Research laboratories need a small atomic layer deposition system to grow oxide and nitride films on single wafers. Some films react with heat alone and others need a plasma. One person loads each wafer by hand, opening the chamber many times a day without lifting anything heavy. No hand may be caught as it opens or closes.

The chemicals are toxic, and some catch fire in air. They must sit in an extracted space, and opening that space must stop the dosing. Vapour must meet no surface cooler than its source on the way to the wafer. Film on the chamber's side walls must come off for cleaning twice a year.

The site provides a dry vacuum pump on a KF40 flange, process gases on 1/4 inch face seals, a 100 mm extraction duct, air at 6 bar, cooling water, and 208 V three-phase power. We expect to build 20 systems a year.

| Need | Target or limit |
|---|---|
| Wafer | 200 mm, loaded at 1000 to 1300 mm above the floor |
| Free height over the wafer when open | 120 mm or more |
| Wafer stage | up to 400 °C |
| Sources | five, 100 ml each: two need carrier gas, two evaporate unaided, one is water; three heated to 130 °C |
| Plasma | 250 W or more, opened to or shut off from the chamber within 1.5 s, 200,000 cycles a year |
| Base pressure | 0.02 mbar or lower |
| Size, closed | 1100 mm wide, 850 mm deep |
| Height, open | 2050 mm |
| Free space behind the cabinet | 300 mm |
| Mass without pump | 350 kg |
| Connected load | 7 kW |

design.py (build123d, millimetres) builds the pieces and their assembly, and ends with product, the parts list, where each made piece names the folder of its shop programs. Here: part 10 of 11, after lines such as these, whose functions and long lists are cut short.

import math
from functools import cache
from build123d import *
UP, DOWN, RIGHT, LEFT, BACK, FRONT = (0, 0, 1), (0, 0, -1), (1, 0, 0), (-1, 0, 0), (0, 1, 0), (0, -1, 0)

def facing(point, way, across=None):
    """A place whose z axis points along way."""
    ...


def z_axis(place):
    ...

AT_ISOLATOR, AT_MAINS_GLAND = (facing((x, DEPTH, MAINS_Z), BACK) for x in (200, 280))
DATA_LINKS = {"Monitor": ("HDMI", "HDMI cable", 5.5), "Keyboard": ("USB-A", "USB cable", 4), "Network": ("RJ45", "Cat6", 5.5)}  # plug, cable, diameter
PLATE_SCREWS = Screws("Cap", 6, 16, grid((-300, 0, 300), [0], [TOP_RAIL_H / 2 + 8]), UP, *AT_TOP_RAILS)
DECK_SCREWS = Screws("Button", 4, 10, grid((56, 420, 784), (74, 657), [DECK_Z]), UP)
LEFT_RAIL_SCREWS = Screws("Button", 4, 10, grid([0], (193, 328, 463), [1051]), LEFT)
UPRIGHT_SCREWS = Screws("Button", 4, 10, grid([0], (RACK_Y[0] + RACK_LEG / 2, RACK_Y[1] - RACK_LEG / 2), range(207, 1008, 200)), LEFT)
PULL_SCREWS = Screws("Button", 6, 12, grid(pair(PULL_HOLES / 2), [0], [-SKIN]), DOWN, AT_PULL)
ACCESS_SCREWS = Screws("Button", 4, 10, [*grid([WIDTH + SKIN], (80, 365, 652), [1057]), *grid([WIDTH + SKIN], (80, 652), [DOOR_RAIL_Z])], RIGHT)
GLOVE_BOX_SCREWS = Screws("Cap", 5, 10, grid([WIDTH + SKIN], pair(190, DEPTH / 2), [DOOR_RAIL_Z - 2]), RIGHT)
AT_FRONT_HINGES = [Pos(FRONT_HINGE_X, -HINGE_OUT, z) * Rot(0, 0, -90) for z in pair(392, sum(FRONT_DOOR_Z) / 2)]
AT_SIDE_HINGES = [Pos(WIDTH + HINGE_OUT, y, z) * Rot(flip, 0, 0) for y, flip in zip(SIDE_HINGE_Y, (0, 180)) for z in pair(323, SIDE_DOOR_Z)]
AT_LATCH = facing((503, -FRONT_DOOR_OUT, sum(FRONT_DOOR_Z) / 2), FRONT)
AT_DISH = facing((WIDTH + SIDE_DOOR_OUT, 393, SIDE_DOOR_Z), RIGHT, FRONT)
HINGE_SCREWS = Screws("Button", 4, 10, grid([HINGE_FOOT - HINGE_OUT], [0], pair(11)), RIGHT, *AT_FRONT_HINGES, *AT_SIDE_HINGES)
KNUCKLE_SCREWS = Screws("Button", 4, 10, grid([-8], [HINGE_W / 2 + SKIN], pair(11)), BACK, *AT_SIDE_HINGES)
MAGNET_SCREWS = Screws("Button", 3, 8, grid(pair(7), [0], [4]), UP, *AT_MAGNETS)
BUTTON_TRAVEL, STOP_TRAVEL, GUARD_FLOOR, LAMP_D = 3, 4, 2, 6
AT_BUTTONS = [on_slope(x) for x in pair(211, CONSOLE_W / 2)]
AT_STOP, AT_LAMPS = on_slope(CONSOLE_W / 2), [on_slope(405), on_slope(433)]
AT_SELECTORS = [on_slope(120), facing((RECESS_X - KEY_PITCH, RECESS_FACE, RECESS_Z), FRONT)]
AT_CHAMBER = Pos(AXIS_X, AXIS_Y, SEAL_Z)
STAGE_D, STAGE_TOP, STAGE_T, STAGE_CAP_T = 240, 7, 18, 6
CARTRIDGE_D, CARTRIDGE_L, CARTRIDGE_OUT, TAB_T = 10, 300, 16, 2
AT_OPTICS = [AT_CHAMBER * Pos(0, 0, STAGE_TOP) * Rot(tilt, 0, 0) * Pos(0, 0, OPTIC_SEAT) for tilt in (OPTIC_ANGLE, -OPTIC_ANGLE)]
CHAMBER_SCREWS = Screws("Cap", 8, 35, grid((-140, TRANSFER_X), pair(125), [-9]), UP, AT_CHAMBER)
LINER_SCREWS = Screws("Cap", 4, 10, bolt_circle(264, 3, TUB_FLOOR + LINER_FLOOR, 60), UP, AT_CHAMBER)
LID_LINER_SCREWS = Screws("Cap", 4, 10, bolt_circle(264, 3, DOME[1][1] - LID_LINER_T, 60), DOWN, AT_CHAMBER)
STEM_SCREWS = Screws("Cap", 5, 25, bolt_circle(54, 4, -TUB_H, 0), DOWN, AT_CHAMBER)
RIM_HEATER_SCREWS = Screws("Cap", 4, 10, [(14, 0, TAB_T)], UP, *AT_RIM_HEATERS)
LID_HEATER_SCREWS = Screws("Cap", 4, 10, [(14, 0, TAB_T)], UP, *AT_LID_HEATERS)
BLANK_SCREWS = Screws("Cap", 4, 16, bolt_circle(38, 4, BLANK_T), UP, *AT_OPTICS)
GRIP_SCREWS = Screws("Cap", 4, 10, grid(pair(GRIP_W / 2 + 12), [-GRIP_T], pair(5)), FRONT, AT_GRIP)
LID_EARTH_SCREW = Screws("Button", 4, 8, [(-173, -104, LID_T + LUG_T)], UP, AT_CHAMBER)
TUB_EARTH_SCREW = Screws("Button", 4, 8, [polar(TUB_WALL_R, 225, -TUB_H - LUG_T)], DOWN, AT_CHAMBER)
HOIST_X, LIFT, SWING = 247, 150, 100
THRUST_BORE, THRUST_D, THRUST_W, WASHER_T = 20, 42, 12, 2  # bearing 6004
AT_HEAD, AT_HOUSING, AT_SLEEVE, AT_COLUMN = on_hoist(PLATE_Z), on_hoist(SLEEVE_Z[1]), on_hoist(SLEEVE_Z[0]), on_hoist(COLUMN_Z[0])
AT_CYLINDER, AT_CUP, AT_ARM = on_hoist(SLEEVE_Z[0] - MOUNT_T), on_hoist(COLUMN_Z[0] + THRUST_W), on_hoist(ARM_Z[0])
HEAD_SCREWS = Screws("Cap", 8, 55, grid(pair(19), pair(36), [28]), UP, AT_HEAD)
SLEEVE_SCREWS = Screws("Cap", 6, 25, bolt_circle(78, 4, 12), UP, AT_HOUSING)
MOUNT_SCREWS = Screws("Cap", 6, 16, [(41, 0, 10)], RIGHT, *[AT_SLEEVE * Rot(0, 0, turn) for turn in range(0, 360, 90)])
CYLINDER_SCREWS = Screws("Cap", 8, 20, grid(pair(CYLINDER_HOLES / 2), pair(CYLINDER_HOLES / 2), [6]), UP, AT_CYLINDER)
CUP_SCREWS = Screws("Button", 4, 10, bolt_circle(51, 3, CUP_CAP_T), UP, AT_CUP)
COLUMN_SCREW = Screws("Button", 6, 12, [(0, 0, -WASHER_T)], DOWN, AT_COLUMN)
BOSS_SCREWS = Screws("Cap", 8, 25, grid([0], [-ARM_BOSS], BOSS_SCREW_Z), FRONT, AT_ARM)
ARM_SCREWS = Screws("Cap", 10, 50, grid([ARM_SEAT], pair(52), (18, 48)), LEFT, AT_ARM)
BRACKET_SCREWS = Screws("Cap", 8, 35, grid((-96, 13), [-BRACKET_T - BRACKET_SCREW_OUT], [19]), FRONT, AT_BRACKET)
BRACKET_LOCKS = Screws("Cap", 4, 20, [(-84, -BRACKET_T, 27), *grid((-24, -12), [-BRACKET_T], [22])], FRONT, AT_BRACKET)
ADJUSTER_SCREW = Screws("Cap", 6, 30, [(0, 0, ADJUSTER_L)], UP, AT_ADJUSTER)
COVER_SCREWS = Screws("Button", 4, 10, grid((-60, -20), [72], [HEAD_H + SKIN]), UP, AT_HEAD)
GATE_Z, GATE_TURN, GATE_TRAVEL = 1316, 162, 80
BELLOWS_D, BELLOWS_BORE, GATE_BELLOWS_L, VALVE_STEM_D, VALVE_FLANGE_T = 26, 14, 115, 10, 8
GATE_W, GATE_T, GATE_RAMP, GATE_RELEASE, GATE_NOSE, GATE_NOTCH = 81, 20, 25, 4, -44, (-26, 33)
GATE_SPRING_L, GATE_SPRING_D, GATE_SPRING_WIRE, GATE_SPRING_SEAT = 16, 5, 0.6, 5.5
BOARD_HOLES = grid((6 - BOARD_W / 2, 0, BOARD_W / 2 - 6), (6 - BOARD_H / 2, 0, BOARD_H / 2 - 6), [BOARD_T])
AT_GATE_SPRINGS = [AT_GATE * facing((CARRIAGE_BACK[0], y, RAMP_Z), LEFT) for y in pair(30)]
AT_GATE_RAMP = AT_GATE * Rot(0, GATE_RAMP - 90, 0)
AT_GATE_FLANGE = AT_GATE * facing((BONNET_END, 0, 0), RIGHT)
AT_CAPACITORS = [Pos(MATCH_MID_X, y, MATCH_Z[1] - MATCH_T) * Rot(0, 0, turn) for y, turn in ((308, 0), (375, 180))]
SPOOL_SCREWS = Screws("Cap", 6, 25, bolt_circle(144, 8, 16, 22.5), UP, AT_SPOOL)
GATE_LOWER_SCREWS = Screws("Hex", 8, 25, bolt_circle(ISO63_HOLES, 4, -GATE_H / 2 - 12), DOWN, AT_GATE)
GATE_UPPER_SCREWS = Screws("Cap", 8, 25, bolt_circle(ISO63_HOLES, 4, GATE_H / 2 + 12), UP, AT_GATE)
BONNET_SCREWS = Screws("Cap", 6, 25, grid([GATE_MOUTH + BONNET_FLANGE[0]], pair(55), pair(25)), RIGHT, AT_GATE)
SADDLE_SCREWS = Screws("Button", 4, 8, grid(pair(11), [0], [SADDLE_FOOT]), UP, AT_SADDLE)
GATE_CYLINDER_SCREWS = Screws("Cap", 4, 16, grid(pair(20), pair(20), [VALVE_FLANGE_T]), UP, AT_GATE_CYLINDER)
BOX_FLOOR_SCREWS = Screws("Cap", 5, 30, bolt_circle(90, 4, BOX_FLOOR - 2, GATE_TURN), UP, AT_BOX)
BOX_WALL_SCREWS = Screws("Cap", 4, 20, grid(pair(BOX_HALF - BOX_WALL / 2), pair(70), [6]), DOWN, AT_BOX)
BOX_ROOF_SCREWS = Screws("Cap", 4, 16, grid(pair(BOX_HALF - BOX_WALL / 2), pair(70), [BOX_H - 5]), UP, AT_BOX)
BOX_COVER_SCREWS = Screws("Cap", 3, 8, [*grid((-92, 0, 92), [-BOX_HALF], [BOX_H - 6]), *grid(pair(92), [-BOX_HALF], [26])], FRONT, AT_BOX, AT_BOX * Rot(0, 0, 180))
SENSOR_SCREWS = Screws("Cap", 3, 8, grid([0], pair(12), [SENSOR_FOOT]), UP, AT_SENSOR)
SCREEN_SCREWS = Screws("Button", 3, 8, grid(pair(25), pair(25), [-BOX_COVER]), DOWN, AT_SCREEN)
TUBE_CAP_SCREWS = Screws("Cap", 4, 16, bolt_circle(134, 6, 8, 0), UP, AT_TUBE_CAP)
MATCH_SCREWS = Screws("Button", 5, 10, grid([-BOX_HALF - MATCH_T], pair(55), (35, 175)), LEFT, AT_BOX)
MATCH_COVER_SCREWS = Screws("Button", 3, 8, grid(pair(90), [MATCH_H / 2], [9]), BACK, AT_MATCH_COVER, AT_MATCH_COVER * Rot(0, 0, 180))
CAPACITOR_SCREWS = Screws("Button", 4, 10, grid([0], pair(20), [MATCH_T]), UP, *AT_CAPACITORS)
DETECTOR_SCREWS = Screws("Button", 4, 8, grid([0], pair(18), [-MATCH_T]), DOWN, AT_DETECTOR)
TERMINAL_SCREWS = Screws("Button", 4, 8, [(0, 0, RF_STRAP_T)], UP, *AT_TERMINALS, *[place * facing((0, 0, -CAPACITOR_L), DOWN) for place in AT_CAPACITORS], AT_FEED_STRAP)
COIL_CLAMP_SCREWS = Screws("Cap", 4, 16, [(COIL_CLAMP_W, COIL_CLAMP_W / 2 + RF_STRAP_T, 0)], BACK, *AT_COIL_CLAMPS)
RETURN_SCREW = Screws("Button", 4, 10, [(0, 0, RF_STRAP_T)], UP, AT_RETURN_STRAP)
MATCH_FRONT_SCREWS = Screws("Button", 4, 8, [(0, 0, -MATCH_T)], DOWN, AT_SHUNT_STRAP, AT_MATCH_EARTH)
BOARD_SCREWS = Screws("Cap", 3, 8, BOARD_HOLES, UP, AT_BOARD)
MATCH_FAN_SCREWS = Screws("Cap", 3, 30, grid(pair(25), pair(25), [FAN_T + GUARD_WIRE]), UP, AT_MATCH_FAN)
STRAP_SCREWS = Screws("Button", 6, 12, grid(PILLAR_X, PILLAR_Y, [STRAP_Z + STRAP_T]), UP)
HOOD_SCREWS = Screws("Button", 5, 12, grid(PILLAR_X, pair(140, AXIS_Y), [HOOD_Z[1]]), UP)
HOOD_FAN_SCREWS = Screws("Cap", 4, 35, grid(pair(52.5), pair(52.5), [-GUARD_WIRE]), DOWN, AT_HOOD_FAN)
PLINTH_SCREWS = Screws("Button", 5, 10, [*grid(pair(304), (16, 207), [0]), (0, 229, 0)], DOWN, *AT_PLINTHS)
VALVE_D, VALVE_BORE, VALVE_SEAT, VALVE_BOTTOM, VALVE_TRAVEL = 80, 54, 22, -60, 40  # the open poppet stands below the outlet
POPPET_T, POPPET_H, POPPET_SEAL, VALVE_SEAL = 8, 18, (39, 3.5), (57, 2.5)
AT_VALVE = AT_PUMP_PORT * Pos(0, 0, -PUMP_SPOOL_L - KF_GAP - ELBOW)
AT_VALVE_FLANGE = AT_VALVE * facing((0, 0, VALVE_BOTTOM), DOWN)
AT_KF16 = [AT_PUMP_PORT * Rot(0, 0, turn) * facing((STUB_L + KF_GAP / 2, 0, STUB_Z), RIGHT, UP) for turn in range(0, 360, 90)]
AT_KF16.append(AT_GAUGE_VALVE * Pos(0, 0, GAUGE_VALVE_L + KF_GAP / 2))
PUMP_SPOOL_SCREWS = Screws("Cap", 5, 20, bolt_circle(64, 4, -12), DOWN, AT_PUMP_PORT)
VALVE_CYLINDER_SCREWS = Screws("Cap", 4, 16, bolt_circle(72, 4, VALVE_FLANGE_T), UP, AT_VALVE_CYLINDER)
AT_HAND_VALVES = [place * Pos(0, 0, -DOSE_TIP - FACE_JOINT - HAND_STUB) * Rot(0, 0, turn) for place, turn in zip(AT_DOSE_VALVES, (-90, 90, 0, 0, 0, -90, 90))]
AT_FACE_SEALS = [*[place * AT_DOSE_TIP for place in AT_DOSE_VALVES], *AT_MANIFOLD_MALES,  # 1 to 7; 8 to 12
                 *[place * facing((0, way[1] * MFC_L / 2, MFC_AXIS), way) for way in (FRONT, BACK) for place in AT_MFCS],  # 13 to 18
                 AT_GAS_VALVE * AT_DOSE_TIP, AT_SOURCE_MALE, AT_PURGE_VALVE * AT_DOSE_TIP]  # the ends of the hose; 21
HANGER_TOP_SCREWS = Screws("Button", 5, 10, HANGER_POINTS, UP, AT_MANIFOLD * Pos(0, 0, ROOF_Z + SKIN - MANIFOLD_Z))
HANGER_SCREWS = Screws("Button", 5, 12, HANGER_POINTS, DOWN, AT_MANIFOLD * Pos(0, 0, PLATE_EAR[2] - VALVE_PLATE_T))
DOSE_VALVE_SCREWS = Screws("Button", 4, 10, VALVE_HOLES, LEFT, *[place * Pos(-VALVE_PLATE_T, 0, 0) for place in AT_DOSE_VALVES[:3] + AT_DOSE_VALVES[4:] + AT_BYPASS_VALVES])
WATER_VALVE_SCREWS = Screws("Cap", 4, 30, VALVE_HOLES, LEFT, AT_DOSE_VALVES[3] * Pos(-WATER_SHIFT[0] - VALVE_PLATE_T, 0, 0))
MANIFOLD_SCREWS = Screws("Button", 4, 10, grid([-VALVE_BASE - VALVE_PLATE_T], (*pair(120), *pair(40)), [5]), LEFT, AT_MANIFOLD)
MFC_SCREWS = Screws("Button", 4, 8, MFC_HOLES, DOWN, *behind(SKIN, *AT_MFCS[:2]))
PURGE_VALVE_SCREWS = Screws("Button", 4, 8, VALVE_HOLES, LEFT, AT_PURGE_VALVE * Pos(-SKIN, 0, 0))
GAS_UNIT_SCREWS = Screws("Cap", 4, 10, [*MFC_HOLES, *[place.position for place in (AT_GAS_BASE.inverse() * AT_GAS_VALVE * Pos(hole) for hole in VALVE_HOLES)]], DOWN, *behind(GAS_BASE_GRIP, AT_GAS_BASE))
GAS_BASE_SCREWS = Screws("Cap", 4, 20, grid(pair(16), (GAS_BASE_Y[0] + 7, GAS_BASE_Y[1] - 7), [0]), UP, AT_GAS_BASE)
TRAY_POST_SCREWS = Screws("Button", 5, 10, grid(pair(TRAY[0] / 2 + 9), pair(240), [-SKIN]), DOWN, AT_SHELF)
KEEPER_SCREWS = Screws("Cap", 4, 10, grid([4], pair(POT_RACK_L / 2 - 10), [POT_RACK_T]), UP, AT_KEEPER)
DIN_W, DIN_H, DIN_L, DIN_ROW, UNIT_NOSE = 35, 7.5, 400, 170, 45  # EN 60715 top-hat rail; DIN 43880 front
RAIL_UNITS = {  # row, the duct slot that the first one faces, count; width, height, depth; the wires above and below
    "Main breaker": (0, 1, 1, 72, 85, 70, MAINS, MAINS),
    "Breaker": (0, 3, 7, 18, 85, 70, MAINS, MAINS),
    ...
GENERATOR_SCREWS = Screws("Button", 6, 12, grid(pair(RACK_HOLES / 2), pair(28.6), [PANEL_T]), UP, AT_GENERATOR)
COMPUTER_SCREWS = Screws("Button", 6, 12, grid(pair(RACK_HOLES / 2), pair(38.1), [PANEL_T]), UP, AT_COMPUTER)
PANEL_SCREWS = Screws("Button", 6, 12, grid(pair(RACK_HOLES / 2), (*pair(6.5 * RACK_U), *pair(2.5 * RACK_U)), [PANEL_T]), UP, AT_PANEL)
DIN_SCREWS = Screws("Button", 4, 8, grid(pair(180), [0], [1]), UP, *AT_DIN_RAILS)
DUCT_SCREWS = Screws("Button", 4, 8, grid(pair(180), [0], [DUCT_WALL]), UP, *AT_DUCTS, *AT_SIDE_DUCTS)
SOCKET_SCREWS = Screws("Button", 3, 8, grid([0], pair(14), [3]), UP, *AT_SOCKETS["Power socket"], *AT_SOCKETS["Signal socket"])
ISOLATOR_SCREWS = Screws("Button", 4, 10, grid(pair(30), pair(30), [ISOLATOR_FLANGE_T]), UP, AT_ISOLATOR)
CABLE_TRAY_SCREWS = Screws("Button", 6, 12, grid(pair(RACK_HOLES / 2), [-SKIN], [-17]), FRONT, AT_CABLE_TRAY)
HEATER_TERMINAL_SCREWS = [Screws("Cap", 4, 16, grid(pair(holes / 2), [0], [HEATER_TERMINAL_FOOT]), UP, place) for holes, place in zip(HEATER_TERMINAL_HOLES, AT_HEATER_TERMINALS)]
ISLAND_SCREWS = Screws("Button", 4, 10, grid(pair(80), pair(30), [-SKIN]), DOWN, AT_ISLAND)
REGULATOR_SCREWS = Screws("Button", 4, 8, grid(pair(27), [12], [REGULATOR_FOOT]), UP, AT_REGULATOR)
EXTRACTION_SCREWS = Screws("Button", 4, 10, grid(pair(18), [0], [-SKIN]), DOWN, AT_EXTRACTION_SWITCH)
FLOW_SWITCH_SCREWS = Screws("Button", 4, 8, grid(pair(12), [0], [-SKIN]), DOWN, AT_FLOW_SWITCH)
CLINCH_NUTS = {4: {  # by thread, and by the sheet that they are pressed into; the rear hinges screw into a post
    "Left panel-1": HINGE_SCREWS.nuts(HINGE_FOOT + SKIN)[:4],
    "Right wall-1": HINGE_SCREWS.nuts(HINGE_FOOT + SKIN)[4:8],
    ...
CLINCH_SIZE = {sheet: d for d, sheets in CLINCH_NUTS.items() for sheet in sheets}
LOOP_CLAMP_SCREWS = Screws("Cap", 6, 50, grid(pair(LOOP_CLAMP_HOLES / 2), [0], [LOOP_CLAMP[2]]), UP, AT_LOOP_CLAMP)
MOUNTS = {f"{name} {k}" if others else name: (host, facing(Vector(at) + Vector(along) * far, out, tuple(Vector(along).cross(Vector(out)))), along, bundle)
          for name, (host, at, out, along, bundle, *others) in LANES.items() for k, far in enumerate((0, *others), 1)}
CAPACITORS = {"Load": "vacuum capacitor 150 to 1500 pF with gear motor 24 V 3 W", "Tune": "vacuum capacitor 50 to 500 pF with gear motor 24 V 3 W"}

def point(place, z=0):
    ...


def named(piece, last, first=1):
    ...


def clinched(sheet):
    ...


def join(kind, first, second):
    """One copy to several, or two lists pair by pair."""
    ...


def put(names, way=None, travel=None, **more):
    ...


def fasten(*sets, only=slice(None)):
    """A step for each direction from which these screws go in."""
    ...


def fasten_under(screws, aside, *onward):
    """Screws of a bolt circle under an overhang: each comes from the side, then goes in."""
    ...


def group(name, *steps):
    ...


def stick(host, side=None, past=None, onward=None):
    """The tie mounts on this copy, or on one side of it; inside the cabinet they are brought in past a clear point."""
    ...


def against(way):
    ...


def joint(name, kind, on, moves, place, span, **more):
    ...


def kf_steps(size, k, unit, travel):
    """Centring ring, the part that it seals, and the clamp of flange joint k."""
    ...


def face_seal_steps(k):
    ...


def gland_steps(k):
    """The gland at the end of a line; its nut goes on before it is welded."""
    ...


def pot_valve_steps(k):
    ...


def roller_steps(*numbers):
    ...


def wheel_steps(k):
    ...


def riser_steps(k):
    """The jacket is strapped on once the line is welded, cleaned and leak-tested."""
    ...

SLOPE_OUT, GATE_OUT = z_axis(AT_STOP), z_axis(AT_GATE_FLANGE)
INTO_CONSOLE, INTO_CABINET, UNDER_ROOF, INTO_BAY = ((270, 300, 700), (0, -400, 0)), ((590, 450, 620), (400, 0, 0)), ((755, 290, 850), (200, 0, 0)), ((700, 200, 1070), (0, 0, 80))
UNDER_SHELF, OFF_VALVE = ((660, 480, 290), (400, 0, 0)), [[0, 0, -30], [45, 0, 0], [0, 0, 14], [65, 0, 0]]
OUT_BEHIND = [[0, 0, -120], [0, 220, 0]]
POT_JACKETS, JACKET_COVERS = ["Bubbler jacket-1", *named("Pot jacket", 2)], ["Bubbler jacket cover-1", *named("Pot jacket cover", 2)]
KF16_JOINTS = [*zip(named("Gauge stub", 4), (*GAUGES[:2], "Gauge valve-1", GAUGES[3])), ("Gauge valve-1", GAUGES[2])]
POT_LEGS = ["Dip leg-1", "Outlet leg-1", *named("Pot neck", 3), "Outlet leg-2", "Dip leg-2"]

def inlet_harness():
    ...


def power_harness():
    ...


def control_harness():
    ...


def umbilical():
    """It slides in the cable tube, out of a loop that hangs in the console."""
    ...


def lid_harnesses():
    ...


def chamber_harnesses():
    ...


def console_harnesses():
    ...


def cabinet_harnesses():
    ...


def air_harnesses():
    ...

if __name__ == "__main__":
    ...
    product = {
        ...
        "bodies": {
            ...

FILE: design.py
            **{f"handwheel {k + 1}": [f"Handwheel-{k + 1}"] for k in range(len(AT_HAND_VALVES))},
        },
        "joins": [
            # frame and skin, TIG
            *join("weld", "Base rail-1", [*named("Base side rail", 2), "Base middle rail-1", "Console floor-1", "Cabinet floor-1"]),
            *join("weld", "Base rail-2", [*named("Base side rail", 2), "Base middle rail-1", "Rear post-2"]),
            *join("weld", "Cabinet floor-1", ["Cabinet front-1", "Rear wall-1", "Right wall-1", "Partition-1"]), *join("weld", "Services panel-1", named("Rear post", 2)),
            *join("weld", "Mains panel-1", [*named("Rear post", 2), "Main earth stud-1"]),
            *join("weld", "Base side rail-1", [*named("Foot boss", 2), "Post-1", "Rear post-1", "Rack upright A-1", "Rack upright B-2"]),
            *join("weld", "Base middle rail-1", [*named("Foot boss", 4, 3), "Post-2", "Rack upright A-2", "Rack upright B-1"]),
            *join("weld", "Base side rail-2", [*named("Foot boss", 6, 5), "Corner post-1", "Hinge post-1"]),
            *join("weld", "Left rail-1", ["Post-1", "Rear post-1", "Umbilical anchor-1", *named("Top rail", 2)]),
            *join("weld", "Right rail-1", ["Corner post-1", "Hinge post-1", *named("Top rail", 2)]),
            *join("weld", named("Top rail", 2), ["Post-2", "Rear post-2"]),
            *join("weld", "Door rail-1", ["Corner post-1", "Hinge post-1"]),
            *join("weld", "Top rail-1", named("Rail boss", 3)), *join("weld", "Top rail-2", named("Rail boss", 6, 4)), *join("weld", "Mullion rib-1", "Right wall-1"),
            *join("weld", named("Rack runner", 4), ["Rack upright A-1", "Rack upright B-1"]), *join("weld", named("Rack runner", 4), ["Rack upright B-2", "Rack upright A-2"]),
            *join("weld", ["Earth stud-1", "Earth stud-4"], "Console floor-1"), *join("weld", named("Earth stud", 3, 2), "Cabinet floor-1"),
            *join("weld", named("Earth stud", 8, 5), ["Front door-1", "Side door front-1", "Side door rear-1", "Rear panel-1"]),
            *join("weld", "Partition-1", ["Post-2", "Rear post-2", "Rack upright A-2", "Rack upright B-1", "Cabinet roof-1", "Fascia-1"]),
            *join("weld", "Right wall-1", ["Corner post-1", "Hinge post-1", "Cabinet front-1", "Rear wall-1", "Cabinet roof-1"]),
            *join("weld", ["Fascia-1", "Recess-1", "Extraction spigot-1", "Shelf leg-1", "Hood top-1", "Door lip-1"],
                  ["Left panel-1", "Cabinet front-1", "Rear wall-1", "Cabinet floor-1", "Hood wrap-1", "Side door front-1"]),
            *join("weld", "Front door-1", named("Hinge eye", 2)), *[link for sheet in CLINCH_SIZE for link in join("press", clinched(sheet), sheet)],
            *join("glue", ["Front seal-1", "Side seal-1", "Fascia overlay-1", "Recess overlay-1"], ["Partition-1", "Right wall-1", "Fascia-1", "Recess-1"]),
            *join("press", [*named("Door pin", 2), *named("Hinge pin", 4)], named("Hinge base", 6)),
            *join("linked", named("Key ring", 3), [*named("Key", 3), *named("Spare key", 3)]),
            # chamber and hoist
            *join("braze", "Stage plate-1", "Stage cap-1"),  # over the whole face, as there is air between them and vacuum outside
            *join("weld", "Stage stem-1", "Stage cap-1"), *join("weld", named("Duct plug", 2), "Lid-1"),
            *join("press", ["Locating pin-1", "Locating bush-1"], ["Lid-1", "Lower chamber-1"]),
            *join("rests", ["Wafer-1", *named("Drip tray", 3)], ["Stage plate-1", *["Tray shelf-1"] * 3]),
            *join("weld", [*named("Shelf leg", 2), "Pot rack-1"], "Tray shelf-1"), *join("weld", "Shelf leg-2", "Cabinet floor-1"),
            *join("weld", named("Tray end", 6), sorted(2 * named("Drip tray", 3))),
            *join("press", "Edge ring-1", "Cable tube-1"), *join("press", "Door stud-1", "Front door-1"),
            *join("press", ["Column bush-1", "Column bush-2", "Cable tube-1", "Guide pin-1", "Swing bearing inner-1"],
                  ["Hoist head-1", "Bush housing-1", "Hoist head-1", "Guide bracket-1", "Column-1"]),
            *join("press", ["Column wiper-1", "Cable bush-1"], ["Hoist head-1", "Baseplate-1"]),
            *join("press", named("Column dowel", 2), ["Cam collar-1", "Hoist arm-1", "Column-1", "Column-1"]),
            *join("clamp", named("Hoist reed switch", 2), "Hoist cylinder-1"), *join("clamp", named("Gate reed switch", 2), "Gate cylinder-1"),
            *join("press", named("Gate pin", 6), "Gate-1"), *join("press", named("Gate roller", 6), named("Gate pin", 6)),
            *join("press", named("Gate axle", 4), "Gate carriage-1"), *join("press", named("Gate wheel", 4), named("Gate axle", 4)),
            *join("glue", named("Tie mount", len(MOUNTS)), [host for host, *_ in MOUNTS.values()]),
            *join("snap", named("Partition grommet", 5), "Partition-1"), *join("snap", ["Panel grommet-1", "Roof grommet-1"], ["Mounting plate-1", "Cabinet roof-1"]),
            *join("snap", named("Wire duct lid", 4), named("Wire duct", 4)), *join("snap", named("Side duct lid", 2), named("Side duct", 2)),
            *join("snap", named("Coil bush", 2), "Source feed wall-1"), *join("press", "Coil-1", named("Coil bush", 2)),
            *join("clamp", named("Coil clamp", 2), "Coil-1"), *join("snap", "Match grommet-1", "Match cover-1"),
            *join("press", named("Coil elbow", 2), "Coil-1"),  # a collet holds each, and an O-ring seals it
            *join("press", named("Board spacer", len(BOARD_HOLES)), "Match cover-1"), *join("press", named("Fan spacer", 4), "Fan strap-1"),
            *join("weld", named("Hood pad", 2), "Hood strap-1"), *join("weld", named("Hood pad", 4, 3), "Fan strap-1"),
            # vacuum welds; the far ends of the bellows are welded too, to collar and poppet, and stand under springs
            *join("weld", ["Gate bellows-1", "Valve bellows-1", "Valve outlet-1"], ["Gate flange-1", "Valve flange-1", "Valve body-1"]),
            *join("weld", "Pump spool-1", named("Gauge stub", 4)), *join("weld", "Bellows collar-1", "Gate stem-1"),
            *join("weld", "Trap shell-1", [*named("Trap cap", 2), *named("Trap baffle", 2)]), *join("weld", named("Trap cap", 2), named("Trap end", 2)),
            *join("clamp", named("Clamp half 16", 2 * len(KF16_JOINTS)), [name for flanges in KF16_JOINTS for name in flanges]),
            *join("clamp", named("Clamp half 40", 4), ["Pump spool-1", "Valve body-1", "Valve outlet-1", "Trap end-1"]),
            # gas lines, orbital welds
            *join("weld", "Manifold-1", ["Face seal body-1", "Water block-1", *named("Bypass valve", 2), *named("Dose valve", 3, 2), *named("Dose valve", 6, 5)]),
            *join("weld", "Water block-1", ["Manifold plug-1", "Dose valve-4", *named("Face seal body", 3, 2)]),

            *join("weld", named("Carrier tee", 2), ["Dose valve-1", "Dose valve-7", *named("Bypass valve", 2), *named("Face seal body", 5, 4)]),
            *join("weld", ["Carrier header-1", "Face seal gland-21"], ["Carrier feed-1", "Purge line-1"]),
            *join("weld", named("Face seal gland", 18), [*named("Hand valve", 7), *named("Riser", 2), "Purge line-1", *["Carrier header-1"] * 2,
                                                         "Carrier feed-1", "Dose valve-9", "Dose valve-8", *named("Face seal body", 8, 6)]),
            *join("weld", named("Face seal body", 8, 6), "Rear wall-1"), *join("weld", "Face seal body-9", "Tube cap-1"), *join("weld", named("Riser", 2), named("Riser flange", 2)),
            *join("weld", POT_LEGS, named("Hand valve", 7)),
            *join("weld", POT_LEGS, ["Bubbler lid-1", "Bubbler lid-1", *named("Pot lid", 3), "Bubbler lid-2", "Bubbler lid-2"]),
            *join("weld", named("Pot", 5), [*named("Bubbler lid", 2), *named("Pot lid", 3)]),
            # gaskets and rail units hold by their clips; the jackets are wrapped round and strapped, and the tube's O-rings squeezed by their grooves
            *join("clamp", named("Face seal gasket", len(AT_FACE_SEALS)), named("Face seal gland", len(AT_FACE_SEALS))),
            *join("clamp", POT_JACKETS + JACKET_COVERS, ["Pot-2", "Pot-3", "Pot-5"]), *join("clamp", ["Foot jacket-1", "Foot jacket cover-1"], "Face seal body-1"),
            *join("clamp", "Valve jacket-1", "Gate body-1"), *join("press", named("Tube seal", 2), "Plasma tube-1"),
            *join("clamp", [*named("Riser jacket", 2), *named("Riser jacket cover", 2)], named("Riser", 2)),
            *join("clamp", ["Pump line jacket-1", "Pump line jacket cover-1"], "Valve body-1"), *join("glue", "Manifold heater-1", "Valve plate-1"),
            *[link for unit, (row, _, count, *_) in RAIL_UNITS.items() for link in join("clamp", named(unit, count), f"DIN rail-{row + 1}")],
        ],
        "joints": [
            joint("lift", "slide", "frame", "ram", AT_CYLINDER, (0, LIFT)),
            joint("swing", "hinge", "ram", "lid", AT_COLUMN * Pos(0, 0, THRUST_W / 2), (0, SWING)),
            joint("gate", "slide", "lid", "gate", AT_GATE_FLANGE, (0, GATE_TRAVEL)),
            joint("gate seat", "slide", "gate", "gate plate", AT_GATE_RAMP, (0, GATE_RELEASE)),
            joint("isolation valve", "slide", "frame", "poppet", AT_VALVE_FLANGE, (0, VALVE_TRAVEL)),
            *[joint(name, "hinge", "lid", name, place, (0, 3600)) for name, place in zip(("load capacitor", "tune capacitor"), AT_CAPACITORS)],
            joint("front door", "hinge", "frame", "front door", facing(point(AT_FRONT_HINGES[0]), DOWN), (0, 96), after={"front latch": 90}, lifts_off=True),
            joint("front latch", "hinge", "front door", "front latch", AT_LATCH, (0, 90), holds_by=["Latch body-1", "Latch knob-1"]),
            joint("rear leaf", "hinge", "frame", "rear leaf", facing(point(AT_SIDE_HINGES[2]), UP), (0, 180), after={"side latch": 90}),
            joint("side latch", "hinge", "rear leaf", "side latch", AT_DISH, (0, 90), holds_by=["Handle dish-1", "Handle bar-1"]),
            joint("front leaf", "hinge", "frame", "front leaf", facing(point(AT_SIDE_HINGES[0]), DOWN), (0, 180), after={"side latch": 90, "rear leaf": 90}),
            # the hoist buttons don't stay in: their bodies' springs hold them out
            *[joint(name, "slide", "frame", name, AT_BUTTONS[k], (-BUTTON_TRAVEL, 0), holds_by=[f"Button body-{k + 1}", f"Button cap-{k + 1}"]) for k, name in enumerate(("left button", "right button"))],
            joint("stop button", "slide", "frame", "stop button", AT_STOP, (-STOP_TRAVEL, 0), holds_by=["Stop body-1", "Stop head-1"]),
            joint("hoist selector", "hinge", "frame", "hoist selector", AT_SELECTORS[0], (-90, 0), holds_by=["Selector body-1", "Selector knob-1"]),
            joint("mode selector", "hinge", "frame", "mode selector", AT_SELECTORS[1], (-90, 0), holds_by=["Selector body-2", "Orange knob-1"]),
            joint("isolator", "hinge", "frame", "isolator", AT_ISOLATOR, (0, 90), holds_by=["Isolator-1", "Isolator knob-1"]),
            *[joint(f"handwheel {k}", "hinge", "frame", f"handwheel {k}", place * facing((30, 0, 0), RIGHT), (0, 270), holds_by=[f"Hand valve-{k}", f"Handwheel-{k}"]) for k, place in enumerate(AT_HAND_VALVES, 1)],
        ],
        "stops": [
            {"joint": "lift", "at": 0, "between": ["Lid-1", "Lower chamber-1"]},
            {"joint": "lift", "at": LIFT, "between": ["Hoist piston-1", "Hoist cylinder-1"]},
            {"joint": "gate", "at": 0, "between": ["Gate roller-5", "Gate body-1"]},
            {"joint": "gate seat", "at": GATE_RELEASE, "between": ["Gate roller-1", "Gate carriage-1"]},
            {"joint": "gate", "at": GATE_TRAVEL, "between": ["Gate piston-1", "Gate cylinder-1"]},
            {"joint": "isolation valve", "at": 0, "between": ["Poppet-1", "Valve body-1"]},
            {"joint": "isolation valve", "at": VALVE_TRAVEL, "between": ["Valve piston-1", "Valve cylinder-1"]},
            {"joint": "front door", "at": 96, "between": ["Front door-1", "Hinge base-1"]},
            {"joint": "front leaf", "at": 180, "between": ["Hinge knuckle-1", "Hinge base-3"]},
            {"joint": "rear leaf", "at": 180, "between": ["Hinge knuckle-3", "Hinge base-5"]},
        ],
        "followers": [{"joint": "swing", "between": ["Cam roller-1", "Cam sleeve-1"], "pushed": True},
                      {"joint": "gate seat", "between": ["Gate roller-5", "Gate body-1"], "toward": 1}],
        "springs": [
            {"copy": "Gate bellows-1", "from": ["lid", point(AT_GATE_FLANGE)], "to": ["gate", point(AT_GATE_FLANGE, -GATE_BELLOWS_L)]},
            *[{"copy": f"Gate spring-{k}", "from": ["gate", point(place)], "to": ["gate plate", point(place, GATE_SPRING_L)]} for k, place in enumerate(AT_GATE_SPRINGS, 1)],
            {"copy": "Valve bellows-1", "from": ["frame", point(AT_VALVE_FLANGE)], "to": ["poppet", point(AT_VALVE, VALVE_SEAT - POPPET_T)]},
        ],
        "drives": [  # cylinders: rated at 5.5 bar, peak at 6; the isolation valve by its spring, shut and open
            {"joint": "lift", "by": ["Hoist cylinder-1", "Hoist piston-1"], "rated": 1700, "peak": 1870, "speed": 30, "brake": True},  # check valves trap its air
            {"joint": "gate", "by": ["Gate cylinder-1", "Gate piston-1"], "rated": 620, "peak": 680, "speed": 80, "brake": False},
            {"joint": "isolation valve", "by": ["Valve cylinder-1", "Valve piston-1"], "rated": 350, "peak": 490, "speed": 45, "brake": False},
            *[{"joint": f"{name.lower()} capacitor", "by": [f"{name} capacitor-1", f"{name} capacitor shaft-1"], "rated": 0.15, "peak": 0.3, "speed": 720, "brake": False} for name in CAPACITORS],
        ],
        "tools": [{"on": "Stage plate-1", "at": point(AT_CHAMBER, STAGE_TOP), "payload_kg": 0.5}],
        # Supplies
        #   208 V, three phases, 16 A: cord, isolator, main breaker 20 A, which also trips at 30 mA to earth. Ahead of the contactor, behind 10 A breakers:
        #     24 V supply 0.6 A, computer 0.7 A. After it, behind 10 A breakers: generator 3.4 A, stage 7.2 A, rim 4.8 A, lid and valve jacket 5.8 A, pots and lines 3.9 A.
        #     Any limiter that trips also drops the contactor, which parts all three phases.
        #   24 V, 3.5 A: supply, breaker 4 A, terminals. The stop button drops safety relay 1, and with it the contactor, the valve island and the pump's start.
        #     The hoist's two valves are fed by safety relay 2, only while both buttons are held.
        #     Safety relay 3 has its supply through the extraction and flow switches, and lid switch and vacuum switch for its two channels, each in series with a contact of the door switch.
        #     It feeds the pilots of the pots' dose valves and the plasma gas valve, and closes the generator's interlock loop.
        #     With the side doors open the heaters, the pump and the argon's bypass and purge valves work on; a stop shuts these valves too.
        #   An RS-485 line runs from the controller through the four modules to the valve island.
        #   Air, 5.5 bar: regulator, valve island. Water, 1 l/min: through the coil, and back through the flow switch.
        # Load or sensor                                          drive or input                       harness
        #   lid heaters, valve jacket                             limiter 3, relays 3 and 4            Lid umbilical, Lid leads
        #   stage and rim heaters                                 limiters 1 and 2, relays 1 and 2     Chamber heaters, Chamber leads, rim leads
        #   riser jackets; pump line jacket                       limiter 4, twin relay 3              Chamber heaters, Chamber leads
        #   manifold heater; pot and foot jackets                 limiter 4, relay 5; twins 1 and 2    Cabinet heaters, Cabinet leads
        #   coil                                                  generator, through the match         Lid umbilical
        #   capacitor motors, detector, fans, plasma sensor       match board                          Servos, Match fan, Fan and sensor
        #   thermocouples                                         modules 1 and 2, limiters            Lid umbilical, Chamber signals, Cabinet signals, Fascia and bay
        #   gauges; vacuum switch, vent valve, lid switch         module 3; controller, safety relay 3 Chamber signals
        #   stop button; both hoist buttons; door switch          safety relays 1; 2; 3                Fascia and bay
        #   argon flow controllers; hoist selector, lamps         module 4; controller                 Fascia and bay
        #   plasma gas flow controller                            module 4                             Cabinet signals
        #   outside pump; monitor, keyboard, network              controller; computer                 Rack signals; the three links
        #   valve island, generator, flow switch, hoist reeds     controller, module 4                 Rack signals, with the console's fan
        #   keys, toggle, mode selector, extraction switch        controller                           Cabinet signals
        #   hoist, gate, isolation and gauge valves               valve island                         their hoses; the gate's, with its reeds, in the umbilical
        #   dose, bypass, purge and plasma gas valves             valve island                         Dose valve air, Gas valve air
        "harnesses": [inlet_harness(), power_harness(), control_harness(), umbilical(), *lid_harnesses(), *chamber_harnesses(), *console_harnesses(), *cabinet_harnesses(), *air_harnesses()],
        "order": [  # the cam roller, the screws of column and latches, and the valve stems in their pistons go in with thread-locking adhesive
            group("brazed stage", put("Stage plate-1"), put("Stage element-1", DOWN, 20), put("Stage cap-1", DOWN, 110)),
            # the welded frame and skin
            put("Base middle rail-1"), put("Base rail-1", FRONT, 60), put("Base rail-2", BACK, 60),
            put("Base side rail-1", LEFT, 60), put("Base side rail-2", RIGHT, 60), put(named("Foot boss", 6), DOWN, 60),
            put([*named("Post", 2), *named("Rear post", 2), "Corner post-1", "Hinge post-1", *named("Rack upright A", 2), *named("Rack upright B", 2)], UP, 30),
            put("Console floor-1", FRONT, 700), group("cabinet floor", put("Cabinet floor-1"), put(clinched("Cabinet floor-1"), DOWN, 10)), put("@cabinet floor", UP, 1000),
            group("partition", put("Partition-1"), put(clinched("Partition-1"), RIGHT, 10)), put("@partition", FRONT, 700),
            put(named("Rack runner", 4), FRONT, 650),
            put(named("Earth stud", 4), UP, 20), put(named("Earth nut", 4), UP, 20),
            group("shelf", put("Tray shelf-1"), put(named("Shelf leg", 2), DOWN, 30), put(["Pot rack-1", *named("Tray post", 4)], UP, 30), *fasten(TRAY_POST_SCREWS)), put("@shelf", UP, 1000),
            put("Cabinet roof-1", UP, 230),
            put("Door rail-1", RIGHT, 40), put(["Left rail-1", "Right rail-1"], UP, 70), put(named("Top rail", 2), UP, 70), put(named("Rail boss", 6), UP, 60),
            put("Umbilical anchor-1", LEFT, 30),
            group("right wall", put("Right wall-1"), put("Mullion rib-1", LEFT, 30), put(clinched("Right wall-1"), LEFT, 10)), put("@right wall", RIGHT, 30),
            group("cabinet front", put("Cabinet front-1"), put("Recess-1", BACK, 60)), put("@cabinet front", FRONT, 70),
            group("left panel", put("Left panel-1"), put(clinched("Left panel-1"), BACK, 10)),
            put("@left panel", LEFT, 40), *fasten(LEFT_RAIL_SCREWS, UPRIGHT_SCREWS), put("Fascia-1", FRONT, 60),
            put("Services panel-1", BACK, 20),
            group("mains panel", put("Mains panel-1"), put([*clinched("Mains panel-1"), "Main earth stud-1"], FRONT, 10), *[put(nut, FRONT, 20) for nut in named("Main earth nut", 2)]),
            put("@mains panel", BACK, 30),
            # manifold, flow controllers and gas lines: each is welded and leak-tested on the bench, and joined by its face seals
            put(named("Manifold hanger", 4), path=[[0, 0, -20], [0, 480, 0]]), *fasten(HANGER_TOP_SCREWS),
            group("manifold", put("Manifold-1"), put("Water block-1", RIGHT, 20), put("Manifold plug-1", FRONT, 130),
                  *[put(f"{piece}-{k}", way, 20) for k, way in ((1, FRONT), (2, BACK)) for piece in ("Bypass valve", "Carrier tee")],
                  put(named("Face seal body", 5), UP, 20), put(named("Dose valve", 7), DOWN, 20),
                  put("Valve spacer-1", LEFT, 30), put("Valve plate-1", LEFT, 20), *fasten(MANIFOLD_SCREWS, DOSE_VALVE_SCREWS, WATER_VALVE_SCREWS), put("Manifold heater-1", LEFT, 70)),
            put("@manifold", path=[[0, 0, -50], [0, 600, 0]]), *fasten(HANGER_SCREWS),
            group("carrier line", put("Carrier header-1"), put("Carrier feed-1", RIGHT, 70), *gland_steps(11), *gland_steps(12), *gland_steps(13)), put("@carrier line", UP, 300),
            group("purge line", put("Purge line-1"), *gland_steps(10), *gland_steps(21)), put("@purge line", UP, 300), put("Roof grommet-1", UP, 300),
            group("purge valve", put("Dose valve-9"), *gland_steps(14)), put("@purge valve", BACK, 320), *fasten(PURGE_VALVE_SCREWS),
            put(named("Flow controller", 2), BACK, 200), *fasten(MFC_SCREWS), *face_seal_steps(16), *face_seal_steps(17),
            group("gas unit", put("Gas base-1"), put("Flow controller-3", UP, 20), group("gas valve", put("Dose valve-8"), *gland_steps(15)), put("@gas valve", FRONT, 130),
                  *fasten(GAS_UNIT_SCREWS), *face_seal_steps(18), *face_seal_steps(19)),
            put("@gas unit", BACK, 330), put(GAS_BASE_SCREWS.names, path=[[0, 0, 160], [300, 0, 0]]),
            group("rear wall", put("Rear wall-1"), put("Extraction spigot-1", BACK, 20)),
            put("@rear wall", BACK, 40), put(named("Face seal body", 8, 6), BACK, 70),
            put(named("Face seal cap", 3), BACK, 30),
            put("Regulator-1", path=[[0, 0, 70], [-150, 0, 0], [0, -600, 0]]), *fasten(REGULATOR_SCREWS),
            put("Extraction switch-1", path=[[0, -40, 0], [400, 0, 0]]), *fasten(EXTRACTION_SCREWS),
            *stick("Left panel-1", RIGHT, *INTO_CONSOLE), *stick("Partition-1", LEFT, *INTO_CONSOLE), *stick("Top rail-1", DOWN, *INTO_CONSOLE),
            *stick("Rack upright B-2", FRONT, *INTO_CONSOLE), *stick("Cabinet floor-1", UP, *UNDER_SHELF), *stick("Rear wall-1", FRONT, *UNDER_SHELF),
            put(["Valve island-1", *named("Partition grommet", 5)], path=[[-150, 0, 0], [0, -520, 0]]), put(ISLAND_SCREWS.names, path=[[30, 0, 0], [0, 80, 0], [400, 0, 0]]),
            *stick("Partition-1", RIGHT, *INTO_CABINET), *stick("Cabinet roof-1", DOWN, *UNDER_ROOF), *stick("Top rail-1", BACK, *INTO_BAY), *stick("Right rail-1", LEFT, *INTO_BAY),
            put(named("Foot nut", 6), DOWN, 20), put(named("Foot", 6), DOWN, 60),
            *[group(f"tray {k}", put(f"Drip tray-{k}"), put(f"Tray end-{2 * k - 1}", FRONT, 20), put(f"Tray end-{2 * k}", BACK, 20)) for k in (1, 2, 3)],
            put("@tray 1", path=[[0, 70, 0], [350, 0, 0]]), put("@tray 3", path=[[0, -70, 0], [350, 0, 0]]), put("@tray 2", path=[[111, 0, 0], [0, 0, 60], [0, 150, 0], [250, 0, 0]]),
            # controls, hinges and fittings on the skin
            put("Fascia overlay-1", SLOPE_OUT, 20), put("Recess overlay-1", FRONT, 40),
            put("Stop guard-1", SLOPE_OUT, 40), put(["Stop body-1", "Stop head-1"], SLOPE_OUT, 80),
            put(named("Button collar", 2), SLOPE_OUT, 50), *[put([f"Button body-{k}", f"Button cap-{k}"], SLOPE_OUT, 80) for k in (1, 2)],
            put(["Selector body-1", "Selector knob-1"], SLOPE_OUT, 60), put(["Power lamp-1", "System lamp-1"], SLOPE_OUT, 40),
            put([*named("Panel nut", 4), *named("Nut M6", 2)], path=[[0, 30, -30], [0, 0, -200], [0, -100, 0]]),
            put(["Selector body-2", "Orange knob-1"], FRONT, 80), *[put([f"Key switch-{k}", f"Key-{k}"], FRONT, 80) for k in (1, 2, 3)], put("Toggle switch-1", FRONT, 70),
            put([*named("Panel nut", 8, 5), "Lock nut M12-6"], path=[[0, 45, 0], [0, 0, -300], [0, 100, 0], [350, 0, 0]]),
            put("Pull handle-1", LEFT, 20), put(PULL_SCREWS.names, path=[[60, 0, 0], [0, 0, 200]]),
            put(["Mains gland-1", *named("Bulkhead union", 4), "Pump socket-1", *[f"{name} socket-1" for name in DATA_LINKS]], BACK, 60),
            put(["Gland nut-1", *named("Lock nut M12", 5), *named("Panel nut", 12, 10)], FRONT, 700), put("Flow switch-1", FRONT, 700), *fasten(FLOW_SWITCH_SCREWS),
            put(["Isolator-1", "Isolator knob-1"], BACK, 120), *fasten(ISOLATOR_SCREWS),
            put(named("Hinge base", 2), FRONT, 40), put(named("Hinge base", 6, 3), RIGHT, 20), *fasten(HINGE_SCREWS), put(named("Door pin", 2), UP, 30),
            # baseplate and hoist
            group("baseplate", put("Baseplate-1"), put("Cable bush-1", DOWN, 20), *stick("Baseplate-1"), put("Long heater terminal-1", DOWN, 20), *fasten(HEATER_TERMINAL_SCREWS[1])),
            put("@baseplate", UP, 30), *fasten(PLATE_SCREWS), put("Deck-1", UP, 30), *fasten(DECK_SCREWS),
            group("hoist",
                  put(["Hoist cylinder-1", "Hoist piston-1"]), put("Cylinder mount-1", UP, 80), *fasten(CYLINDER_SCREWS), put("Rod nut-1", UP, 40), put("Bearing cup-1", UP, 30),
                  put(named("Hoist reed switch", 2), FRONT, 30), put(named("Air fitting 6", 2), LEFT, 20), *stick("Hoist cylinder-1"),
                  group("column", put("Column-1"), put(["Swing bearing outer-1", "Swing bearing inner-1"], DOWN, 20), put("Column washer-1", DOWN, 10), *fasten(COLUMN_SCREW)),
                  put("@column", UP, 30), put("Bearing cap-1", UP, 480), *fasten(CUP_SCREWS),
                  put("Cam collar-1", UP, 480), put("Column dowel-1", FRONT, 65), put("Cam sleeve-1", UP, 560), *fasten(MOUNT_SCREWS), put("Cam roller-1", LEFT, 50),
                  group("bush housing", put("Bush housing-1"), put("Column bush-2", DOWN, 40), put("Grease nipple-1", FRONT, 40)),
                  put("@bush housing", UP, 290), *fasten_under(SLEEVE_SCREWS, 40)),
            put("@hoist", path=[[0, 0, -215], [0, -480, 0]]),
            group("hoist head", put("Hoist head-1"), put("Column bush-1", DOWN, 40), put("Cable tube-1", UP, 40), put("Edge ring-1", UP, 20), put("Column wiper-1", UP, 120),
                  put("Lid switch-1", DOWN, 50), put("Lid switch nut-1", DOWN, 30)),
            put("@hoist head", UP, 160), *fasten(HEAD_SCREWS),
            put("Hoist cover-1", UP, 150), *fasten(COVER_SCREWS),
            group("guide", put("Guide bracket-1"), put("Guide roller-1", UP, 30), put("Guide pin-1", FRONT, 20), put("Adjuster sleeve-1", UP, 120), *fasten(ADJUSTER_SCREW)),
            put("@guide", UP, 150), *fasten(BRACKET_LOCKS),
            *[step for k, screw in enumerate(BRACKET_SCREWS.names, 1) for step in (
                group(f"bracket screw {k}", put(screw), put(f"Bracket nut-{k}", BACK, 40), put(f"Bracket washer-{k}", BACK, 40)), put(f"@bracket screw {k}", FRONT, 30))],
            # lower chamber, stage and pump line
            put(named("Chamber spacer", 4), UP, 150),
            group("lower chamber",
                  put("Lower chamber-1"), put("Locating bush-1", UP, 20), put(named("Cartridge heater", 2), LEFT, CARTRIDGE_L + 10), *fasten(RIM_HEATER_SCREWS), put("Stem seal-1", UP, 80),
                  put("Inner chamber-1", UP, 80), *fasten(LINER_SCREWS),
                  group("stage", put("@brazed stage"), put("Stage stem-1", DOWN, 110), put("Stage thermocouple-1", DOWN, 120)),
                  put("@stage", UP, 120), *fasten(STEM_SCREWS), put("Thermocouple-2", DOWN, 40), *fasten(TUB_EARTH_SCREW),
                  *riser_steps(1), *riser_steps(2)),
            put("@lower chamber", UP, 420), *fasten(CHAMBER_SCREWS),
            put("Foot jacket-1", path=[[-27, -15, 0], [-45, 0, 0], [0, 0, -230], [0, 120, 0], [400, 0, 0]]), put("Foot jacket cover-1", path=[[27, 15, 0], [0, 60, 0], [300, 0, 0]]),
            group("pump line",
                  put("Pump spool-1"), *[put(f"Gauge stub-{k + 1}", z_axis(place), 30) for k, place in enumerate(AT_KF16[:4])], put("Port seal-1", UP, 10),
                  group("isolation valve",
                        put("Valve body-1"), put("Valve outlet-1", BACK, 20), put("Valve seal-1", DOWN, 10),
                        group("poppet", put("Valve flange-1"), put("Valve bellows-1", UP, 20), put("Poppet-1", UP, 30), put("Poppet stem-1", DOWN, 110), put("Poppet seal-1", UP, 10)),
                        put("@poppet", DOWN, 100),
                        put(named("Yoke post", 8, 5), DOWN, 20), put(["Valve cylinder-1", "Valve piston-1"], DOWN, 70), *fasten(VALVE_CYLINDER_SCREWS), put("Air fitting 4-3", RIGHT, 40)),
                  *kf_steps(40, 0, "@isolation valve", 30),
                  put("Pump line jacket-1", RIGHT, 70), put("Pump line jacket cover-1", LEFT, 70),
                  *[step for k, (_, unit) in enumerate(KF16_JOINTS) for step in kf_steps(16, k, unit, 30)], put(["Air fitting 6-3", "Air fitting 4-4"], DOWN, 60),
                  group("trap", put("Trap shell-1"), put("Trap baffle-1", FRONT, 40), put("Trap baffle-2", BACK, 40), put("Trap cap-1", FRONT, 20), put("Trap cap-2", BACK, 20),
                        put("Trap end-1", FRONT, 20), put("Trap end-2", BACK, 20)),
                  *kf_steps(40, 1, "@trap", 100)),
            put("@pump line", path=[[0, 0, -55], [0, 60, 0], [-70, 0, 0], [0, 0, -160], [0, 400, 0]]), *fasten_under(PUMP_SPOOL_SCREWS, 50, [0, 0, -350], [0, 350, 0]),
            put(named("Plinth spacer", 10), UP, 150), put("Plinth half-1", UP, 150), put("Plinth half-2", UP, 150), *fasten(PLINTH_SCREWS), put("Wafer-1", UP, 120),
            # lid
            group("lid",
                  put("Lid-1"), put(named("Duct plug", 2), RIGHT, 20), put(["Lid seal-1", *named("Transfer seal", 2), "Locating pin-1"], DOWN, 20),
                  put("Lid liner-1", DOWN, 20), *fasten(LID_LINER_SCREWS),
                  put(named("Cartridge heater", 4, 3), FRONT, CARTRIDGE_L + 10), *fasten(LID_HEATER_SCREWS),
                  *[put(f"{piece}-{k + 1}", z_axis(place), 100) for k, place in enumerate(AT_OPTICS) for piece in ("Optic seal", "Port blank")], *fasten(BLANK_SCREWS),
                  put("Thermocouple-1", UP, 20), *fasten(LID_EARTH_SCREW),
                  put("Lid grip-1", FRONT, 20), *fasten(GRIP_SCREWS), put("Arm insulator-1", LEFT, 20), put("Hoist arm-1", LEFT, 20), *fasten(ARM_SCREWS)),
            put("@lid", UP, 130), *fasten(BOSS_SCREWS), put("Column dowel-2", BACK, 65), put("Heater terminal-1", UP, 20), *fasten(HEATER_TERMINAL_SCREWS[0]), *stick("Hoist arm-1"),
            # gate valve
            put("Stack seal-1", UP, 50),
            group("gate valve",
                  put("Gate flange-1"), put("Gate bellows-1", against(GATE_OUT), 20), group("gate stem", put("Gate stem-1"), put("Bellows collar-1", against(GATE_OUT), 110)),
                  put("@gate stem", against(GATE_OUT), 150), put("Bonnet seal-1", against(GATE_OUT), 230),
                  put("Gate bonnet-1", against(GATE_OUT), 230), put(named("Yoke post", 4), GATE_OUT, 30), put(["Gate cylinder-1", "Gate piston-1"], GATE_OUT, 110), *fasten(GATE_CYLINDER_SCREWS),
                  put(named("Gate reed switch", 2), GATE_OUT, 150), put(named("Air fitting 4", 2), UP, 20), put("Tie saddle-1", UP, 20), *fasten(SADDLE_SCREWS),
                  group("gate plate", put("Gate-1"), *roller_steps(5, 6), put("Gate seal-1", DOWN, 10)),
                  group("gate", put("Gate carriage-1"), put(named("Gate spring", 2), against(GATE_OUT), 90), put("@gate plate", against(GATE_OUT), 90),
                        *roller_steps(1, 2, 3, 4), *[step for k in (1, 2, 3, 4) for step in wheel_steps(k)]),
                  put("Stem lock nut-1", against(GATE_OUT), 20), put("@gate", against(GATE_OUT), 20),
                  put("Mouth seal-1", against(GATE_OUT), 190), put("Gate body-1", against(GATE_OUT), 190), *fasten(BONNET_SCREWS),
                  put("Seat seal-1", DOWN, 10), put("Lid spool-1", DOWN, 40), *fasten_under(GATE_LOWER_SCREWS, 60)),
            put("@gate valve", UP, 50), *fasten_under(SPOOL_SCREWS, 90), put("Valve jacket-1", against(GATE_OUT), 230),
            # plasma source and matching unit
            put("Stack seal-2", UP, 10), put("Source flange-1", UP, 20), *fasten(GATE_UPPER_SCREWS), put("Tube seal-1", UP, 20), put("Source insulator-1", UP, 20),
            group("source box",
                  put("Source floor-1"), put("Source feed wall-1", UP, 20), *fasten(BOX_WALL_SCREWS, only=slice(2)), put(named("Coil bush", 2), RIGHT, 200), put("Coil-1", RIGHT, 220),
                  put("Source wall-1", RIGHT, 20), *fasten(BOX_WALL_SCREWS, only=slice(2, 4))),
            put("@source box", UP, 20), *fasten(BOX_FLOOR_SCREWS), put("Source roof-1", UP, 20), *fasten(BOX_ROOF_SCREWS), put("Plasma tube-1", UP, 240),
            group("tube cap", put("Tube cap-1"), put("Face seal body-9", BACK, 50), put("Tube seal-2", DOWN, 20)), put("@tube cap", UP, 30), *fasten(TUBE_CAP_SCREWS), *face_seal_steps(20),
            group("source cover", put("Source front cover-1"), put([*clinched("Source front cover-1"), "Source screen-1"], BACK, 10), *fasten(SCREEN_SCREWS)),

            put("@source cover", FRONT, 320), put("Source rear cover-1", BACK, 250), *fasten(BOX_COVER_SCREWS), put("Plasma sensor-1", FRONT, 320), *fasten(SENSOR_SCREWS),
            group("match case", put("Match case-1"), put(named("Elbow union", 2), FRONT, 20), put(named("Lock nut M12", 8, 7), path=[[0, 20, 0], [-100, 0, 0]]),
                  put("Detector-1", path=[[0, 0, 20], [-80, 0, 0]]), *fasten(DETECTOR_SCREWS), *fasten(MATCH_FRONT_SCREWS, only=slice(1, 2)), put("Earth nut-9", path=[[0, 10, 0], [-60, 0, 0]])),
            put("@match case", LEFT, 430), *fasten(MATCH_SCREWS), put(named("Coil clamp", 2), LEFT, 430), put(["Return strap-1", "Coil strap-1"], LEFT, 430),
            *fasten(RETURN_SCREW, COIL_CLAMP_SCREWS), put("Coil elbow-2", LEFT, 430),
            group("load capacitor", put(["Load capacitor-1", "Load capacitor shaft-1"]), group("shunt strap", put("Shunt strap-1"), put(clinched("Shunt strap-1"), BACK, 10)), put("@shunt strap", FRONT, 20),
                  *fasten(TERMINAL_SCREWS, only=slice(1))),
            *[put(capacitor, path=[[0, 0, -9], [-410, 0, 0]]) for capacitor in (["Tune capacitor-1", "Tune capacitor shaft-1"], "@load capacitor")], *fasten(CAPACITOR_SCREWS),
            *fasten(MATCH_FRONT_SCREWS, only=slice(1)), put("Feed strap-1", LEFT, 400), *fasten(TERMINAL_SCREWS, only=slice(1, 5)), put("Coil elbow-1", LEFT, 430),
            group("match cover", put("Match cover-1"), *[put(nut, z_axis(place), 10) for nut, place in zip(clinched("Match cover-1"), CLINCH_NUTS[3]["Match cover-1"])],
                  put(named("Board spacer", len(BOARD_HOLES)), RIGHT, 30), put("Match grommet-1", LEFT, 20), *stick("Match cover-1")),
            put("@match cover", LEFT, 350), *fasten(MATCH_COVER_SCREWS), put("Match fan-1", LEFT, 340), put("Coax plug-2", path=[[0, 0, -12], [0, 200, 0]]),
            put(["Match board-1", "Match fan guard-1"], LEFT, 330), *fasten(BOARD_SCREWS, MATCH_FAN_SCREWS),
            # hood
            put(named("Pillar stud", 4), UP, 460), put(named("Pillar foot", 4), UP, 440), put(named("Hood pillar", 4), UP, 450),
            group("hood strap", put("Hood strap-1"), put(named("Hood pad", 2), UP, 10)), put("@hood strap", UP, 20),
            group("hood fan", put("Fan strap-1"), put([*named("Hood pad", 4, 3), *named("Fan spacer", 4)], UP, 20), put("Hood fan-1", DOWN, 10), put("Hood fan guard-1", DOWN, 10),
                  *fasten(HOOD_FAN_SCREWS)),
            put("@hood fan", UP, 50), *fasten(STRAP_SCREWS),
            # electrics
            put("RF generator-1", FRONT, 580), put("Computer-1", FRONT, 580),
            *fasten(GENERATOR_SCREWS, COMPUTER_SCREWS), put("Coax plug-1", path=[[0, 15, 0], [0, 0, 60], [0, 150, 0]]), put("Umbilical clamp-1", path=[[70, 0, 0], *OUT_BEHIND]),
            group("cable tray", put("Cable tray-1"), put(clinched("Cable tray-1"), DOWN, 30), put("Long heater terminal-2", UP, 20), *fasten(HEATER_TERMINAL_SCREWS[2])),
            put("@cable tray", FRONT, 380), *fasten(CABLE_TRAY_SCREWS),
            group("control plate",
                  put("Mounting plate-1"), *stick("Mounting plate-1"), put([*named("DIN rail", 3), *named("Power socket", 4), *named("Signal socket", 5), "Panel grommet-1"], FRONT, 20),
                  *fasten(DIN_SCREWS, SOCKET_SCREWS),
                  *[put(named(unit, count), RIGHT, DIN_L + 50) for unit, (_, _, count, *_) in RAIL_UNITS.items()],
                  put([*named("Wire duct", 4), *named("Side duct", 2)], FRONT, 120), *fasten(DUCT_SCREWS)),
            put("@control plate", FRONT, 180), *fasten(PANEL_SCREWS), put([*named("Wire duct lid", 4), *named("Side duct lid", 2)], FRONT, 120),
            put("Umbilical clamp-2", path=[[70, 0, 0], *OUT_BEHIND]), put(LOOP_CLAMP_SCREWS.names, path=[[70, 0, 0], *OUT_BEHIND]),
            # pots
            *[step for k, valves, jackets in ((1, (1, 2), []), (2, (6, 7), POT_JACKETS[:1])) for step in (
                group(f"bubbler {k}", put(f"Bubbler lid-{k}"), put(f"Dip leg-{k}", UP, 130), put(f"Outlet leg-{k}", UP, 90), put(f"Pot-{k}", DOWN, 120), put(f"Fill plug-{k}", UP, 80),
                      *pot_valve_steps(valves[0]), *pot_valve_steps(valves[1]), *[put(jacket, LEFT, 40) for jacket in jackets]),
                put(f"@bubbler {k}", path=[*OFF_VALVE, [0, 55 if k == 1 else -20, 0], [200, 0, 0]]))],
            *[step for k, jackets in ((2, []), (1, ["Pot jacket-1"]), (3, ["Pot jacket-2"])) for step in (
                group(f"pot {k}", put(f"Pot lid-{k}"), put(f"Pot neck-{k}", UP, 20), put(f"Pot-{k + 2}", DOWN, 20), *pot_valve_steps(k + 2), *[put(jacket, LEFT, 40) for jacket in jackets]),
                put(f"@pot {k}", path=[*OFF_VALVE, [0, -10 if k == 1 else 60, 0], [200, 0, 0]]))],
            put(JACKET_COVERS, RIGHT, 280), put("Pot keeper-1", path=[[70, 0, 0], [0, 160, 0], [250, 0, 0]]), *fasten(KEEPER_SCREWS),
            # covers and doors
            group("hood", put("Hood wrap-1"), put("Hood top-1", BACK, 520)), put("@hood", UP, 530), *fasten(HOOD_SCREWS),
            put("Access panel-1", RIGHT, 40), *fasten(ACCESS_SCREWS, GLOVE_BOX_SCREWS), put("Side seal-1", RIGHT, 40), put("Front seal-1", FRONT, 40),
            group("front leaf", put("Side door front-1"), put(["Door lip-1", "Earth stud-6"], LEFT, 40), put("Earth nut-6", LEFT, 40),
                  put(named("Hinge knuckle", 2), FRONT, 20), *fasten(KNUCKLE_SCREWS, only=slice(4)), put("Door magnet-1", UP, 10), *fasten(MAGNET_SCREWS, only=slice(2))),
            put("@front leaf", RIGHT, 40),
            group("rear leaf", put("Side door rear-1"), put("Earth stud-7", LEFT, 40), put("Earth nut-7", LEFT, 40),
                  put(named("Hinge knuckle", 4, 3), BACK, 20), *fasten(KNUCKLE_SCREWS, only=slice(4, 8)), put("Door magnet-2", UP, 10), *fasten(MAGNET_SCREWS, only=slice(2, 4)),
                  put("Handle nut-1", LEFT, 50)),
            put("@rear leaf", RIGHT, 50), put(named("Hinge pin", 4), UP, 40),
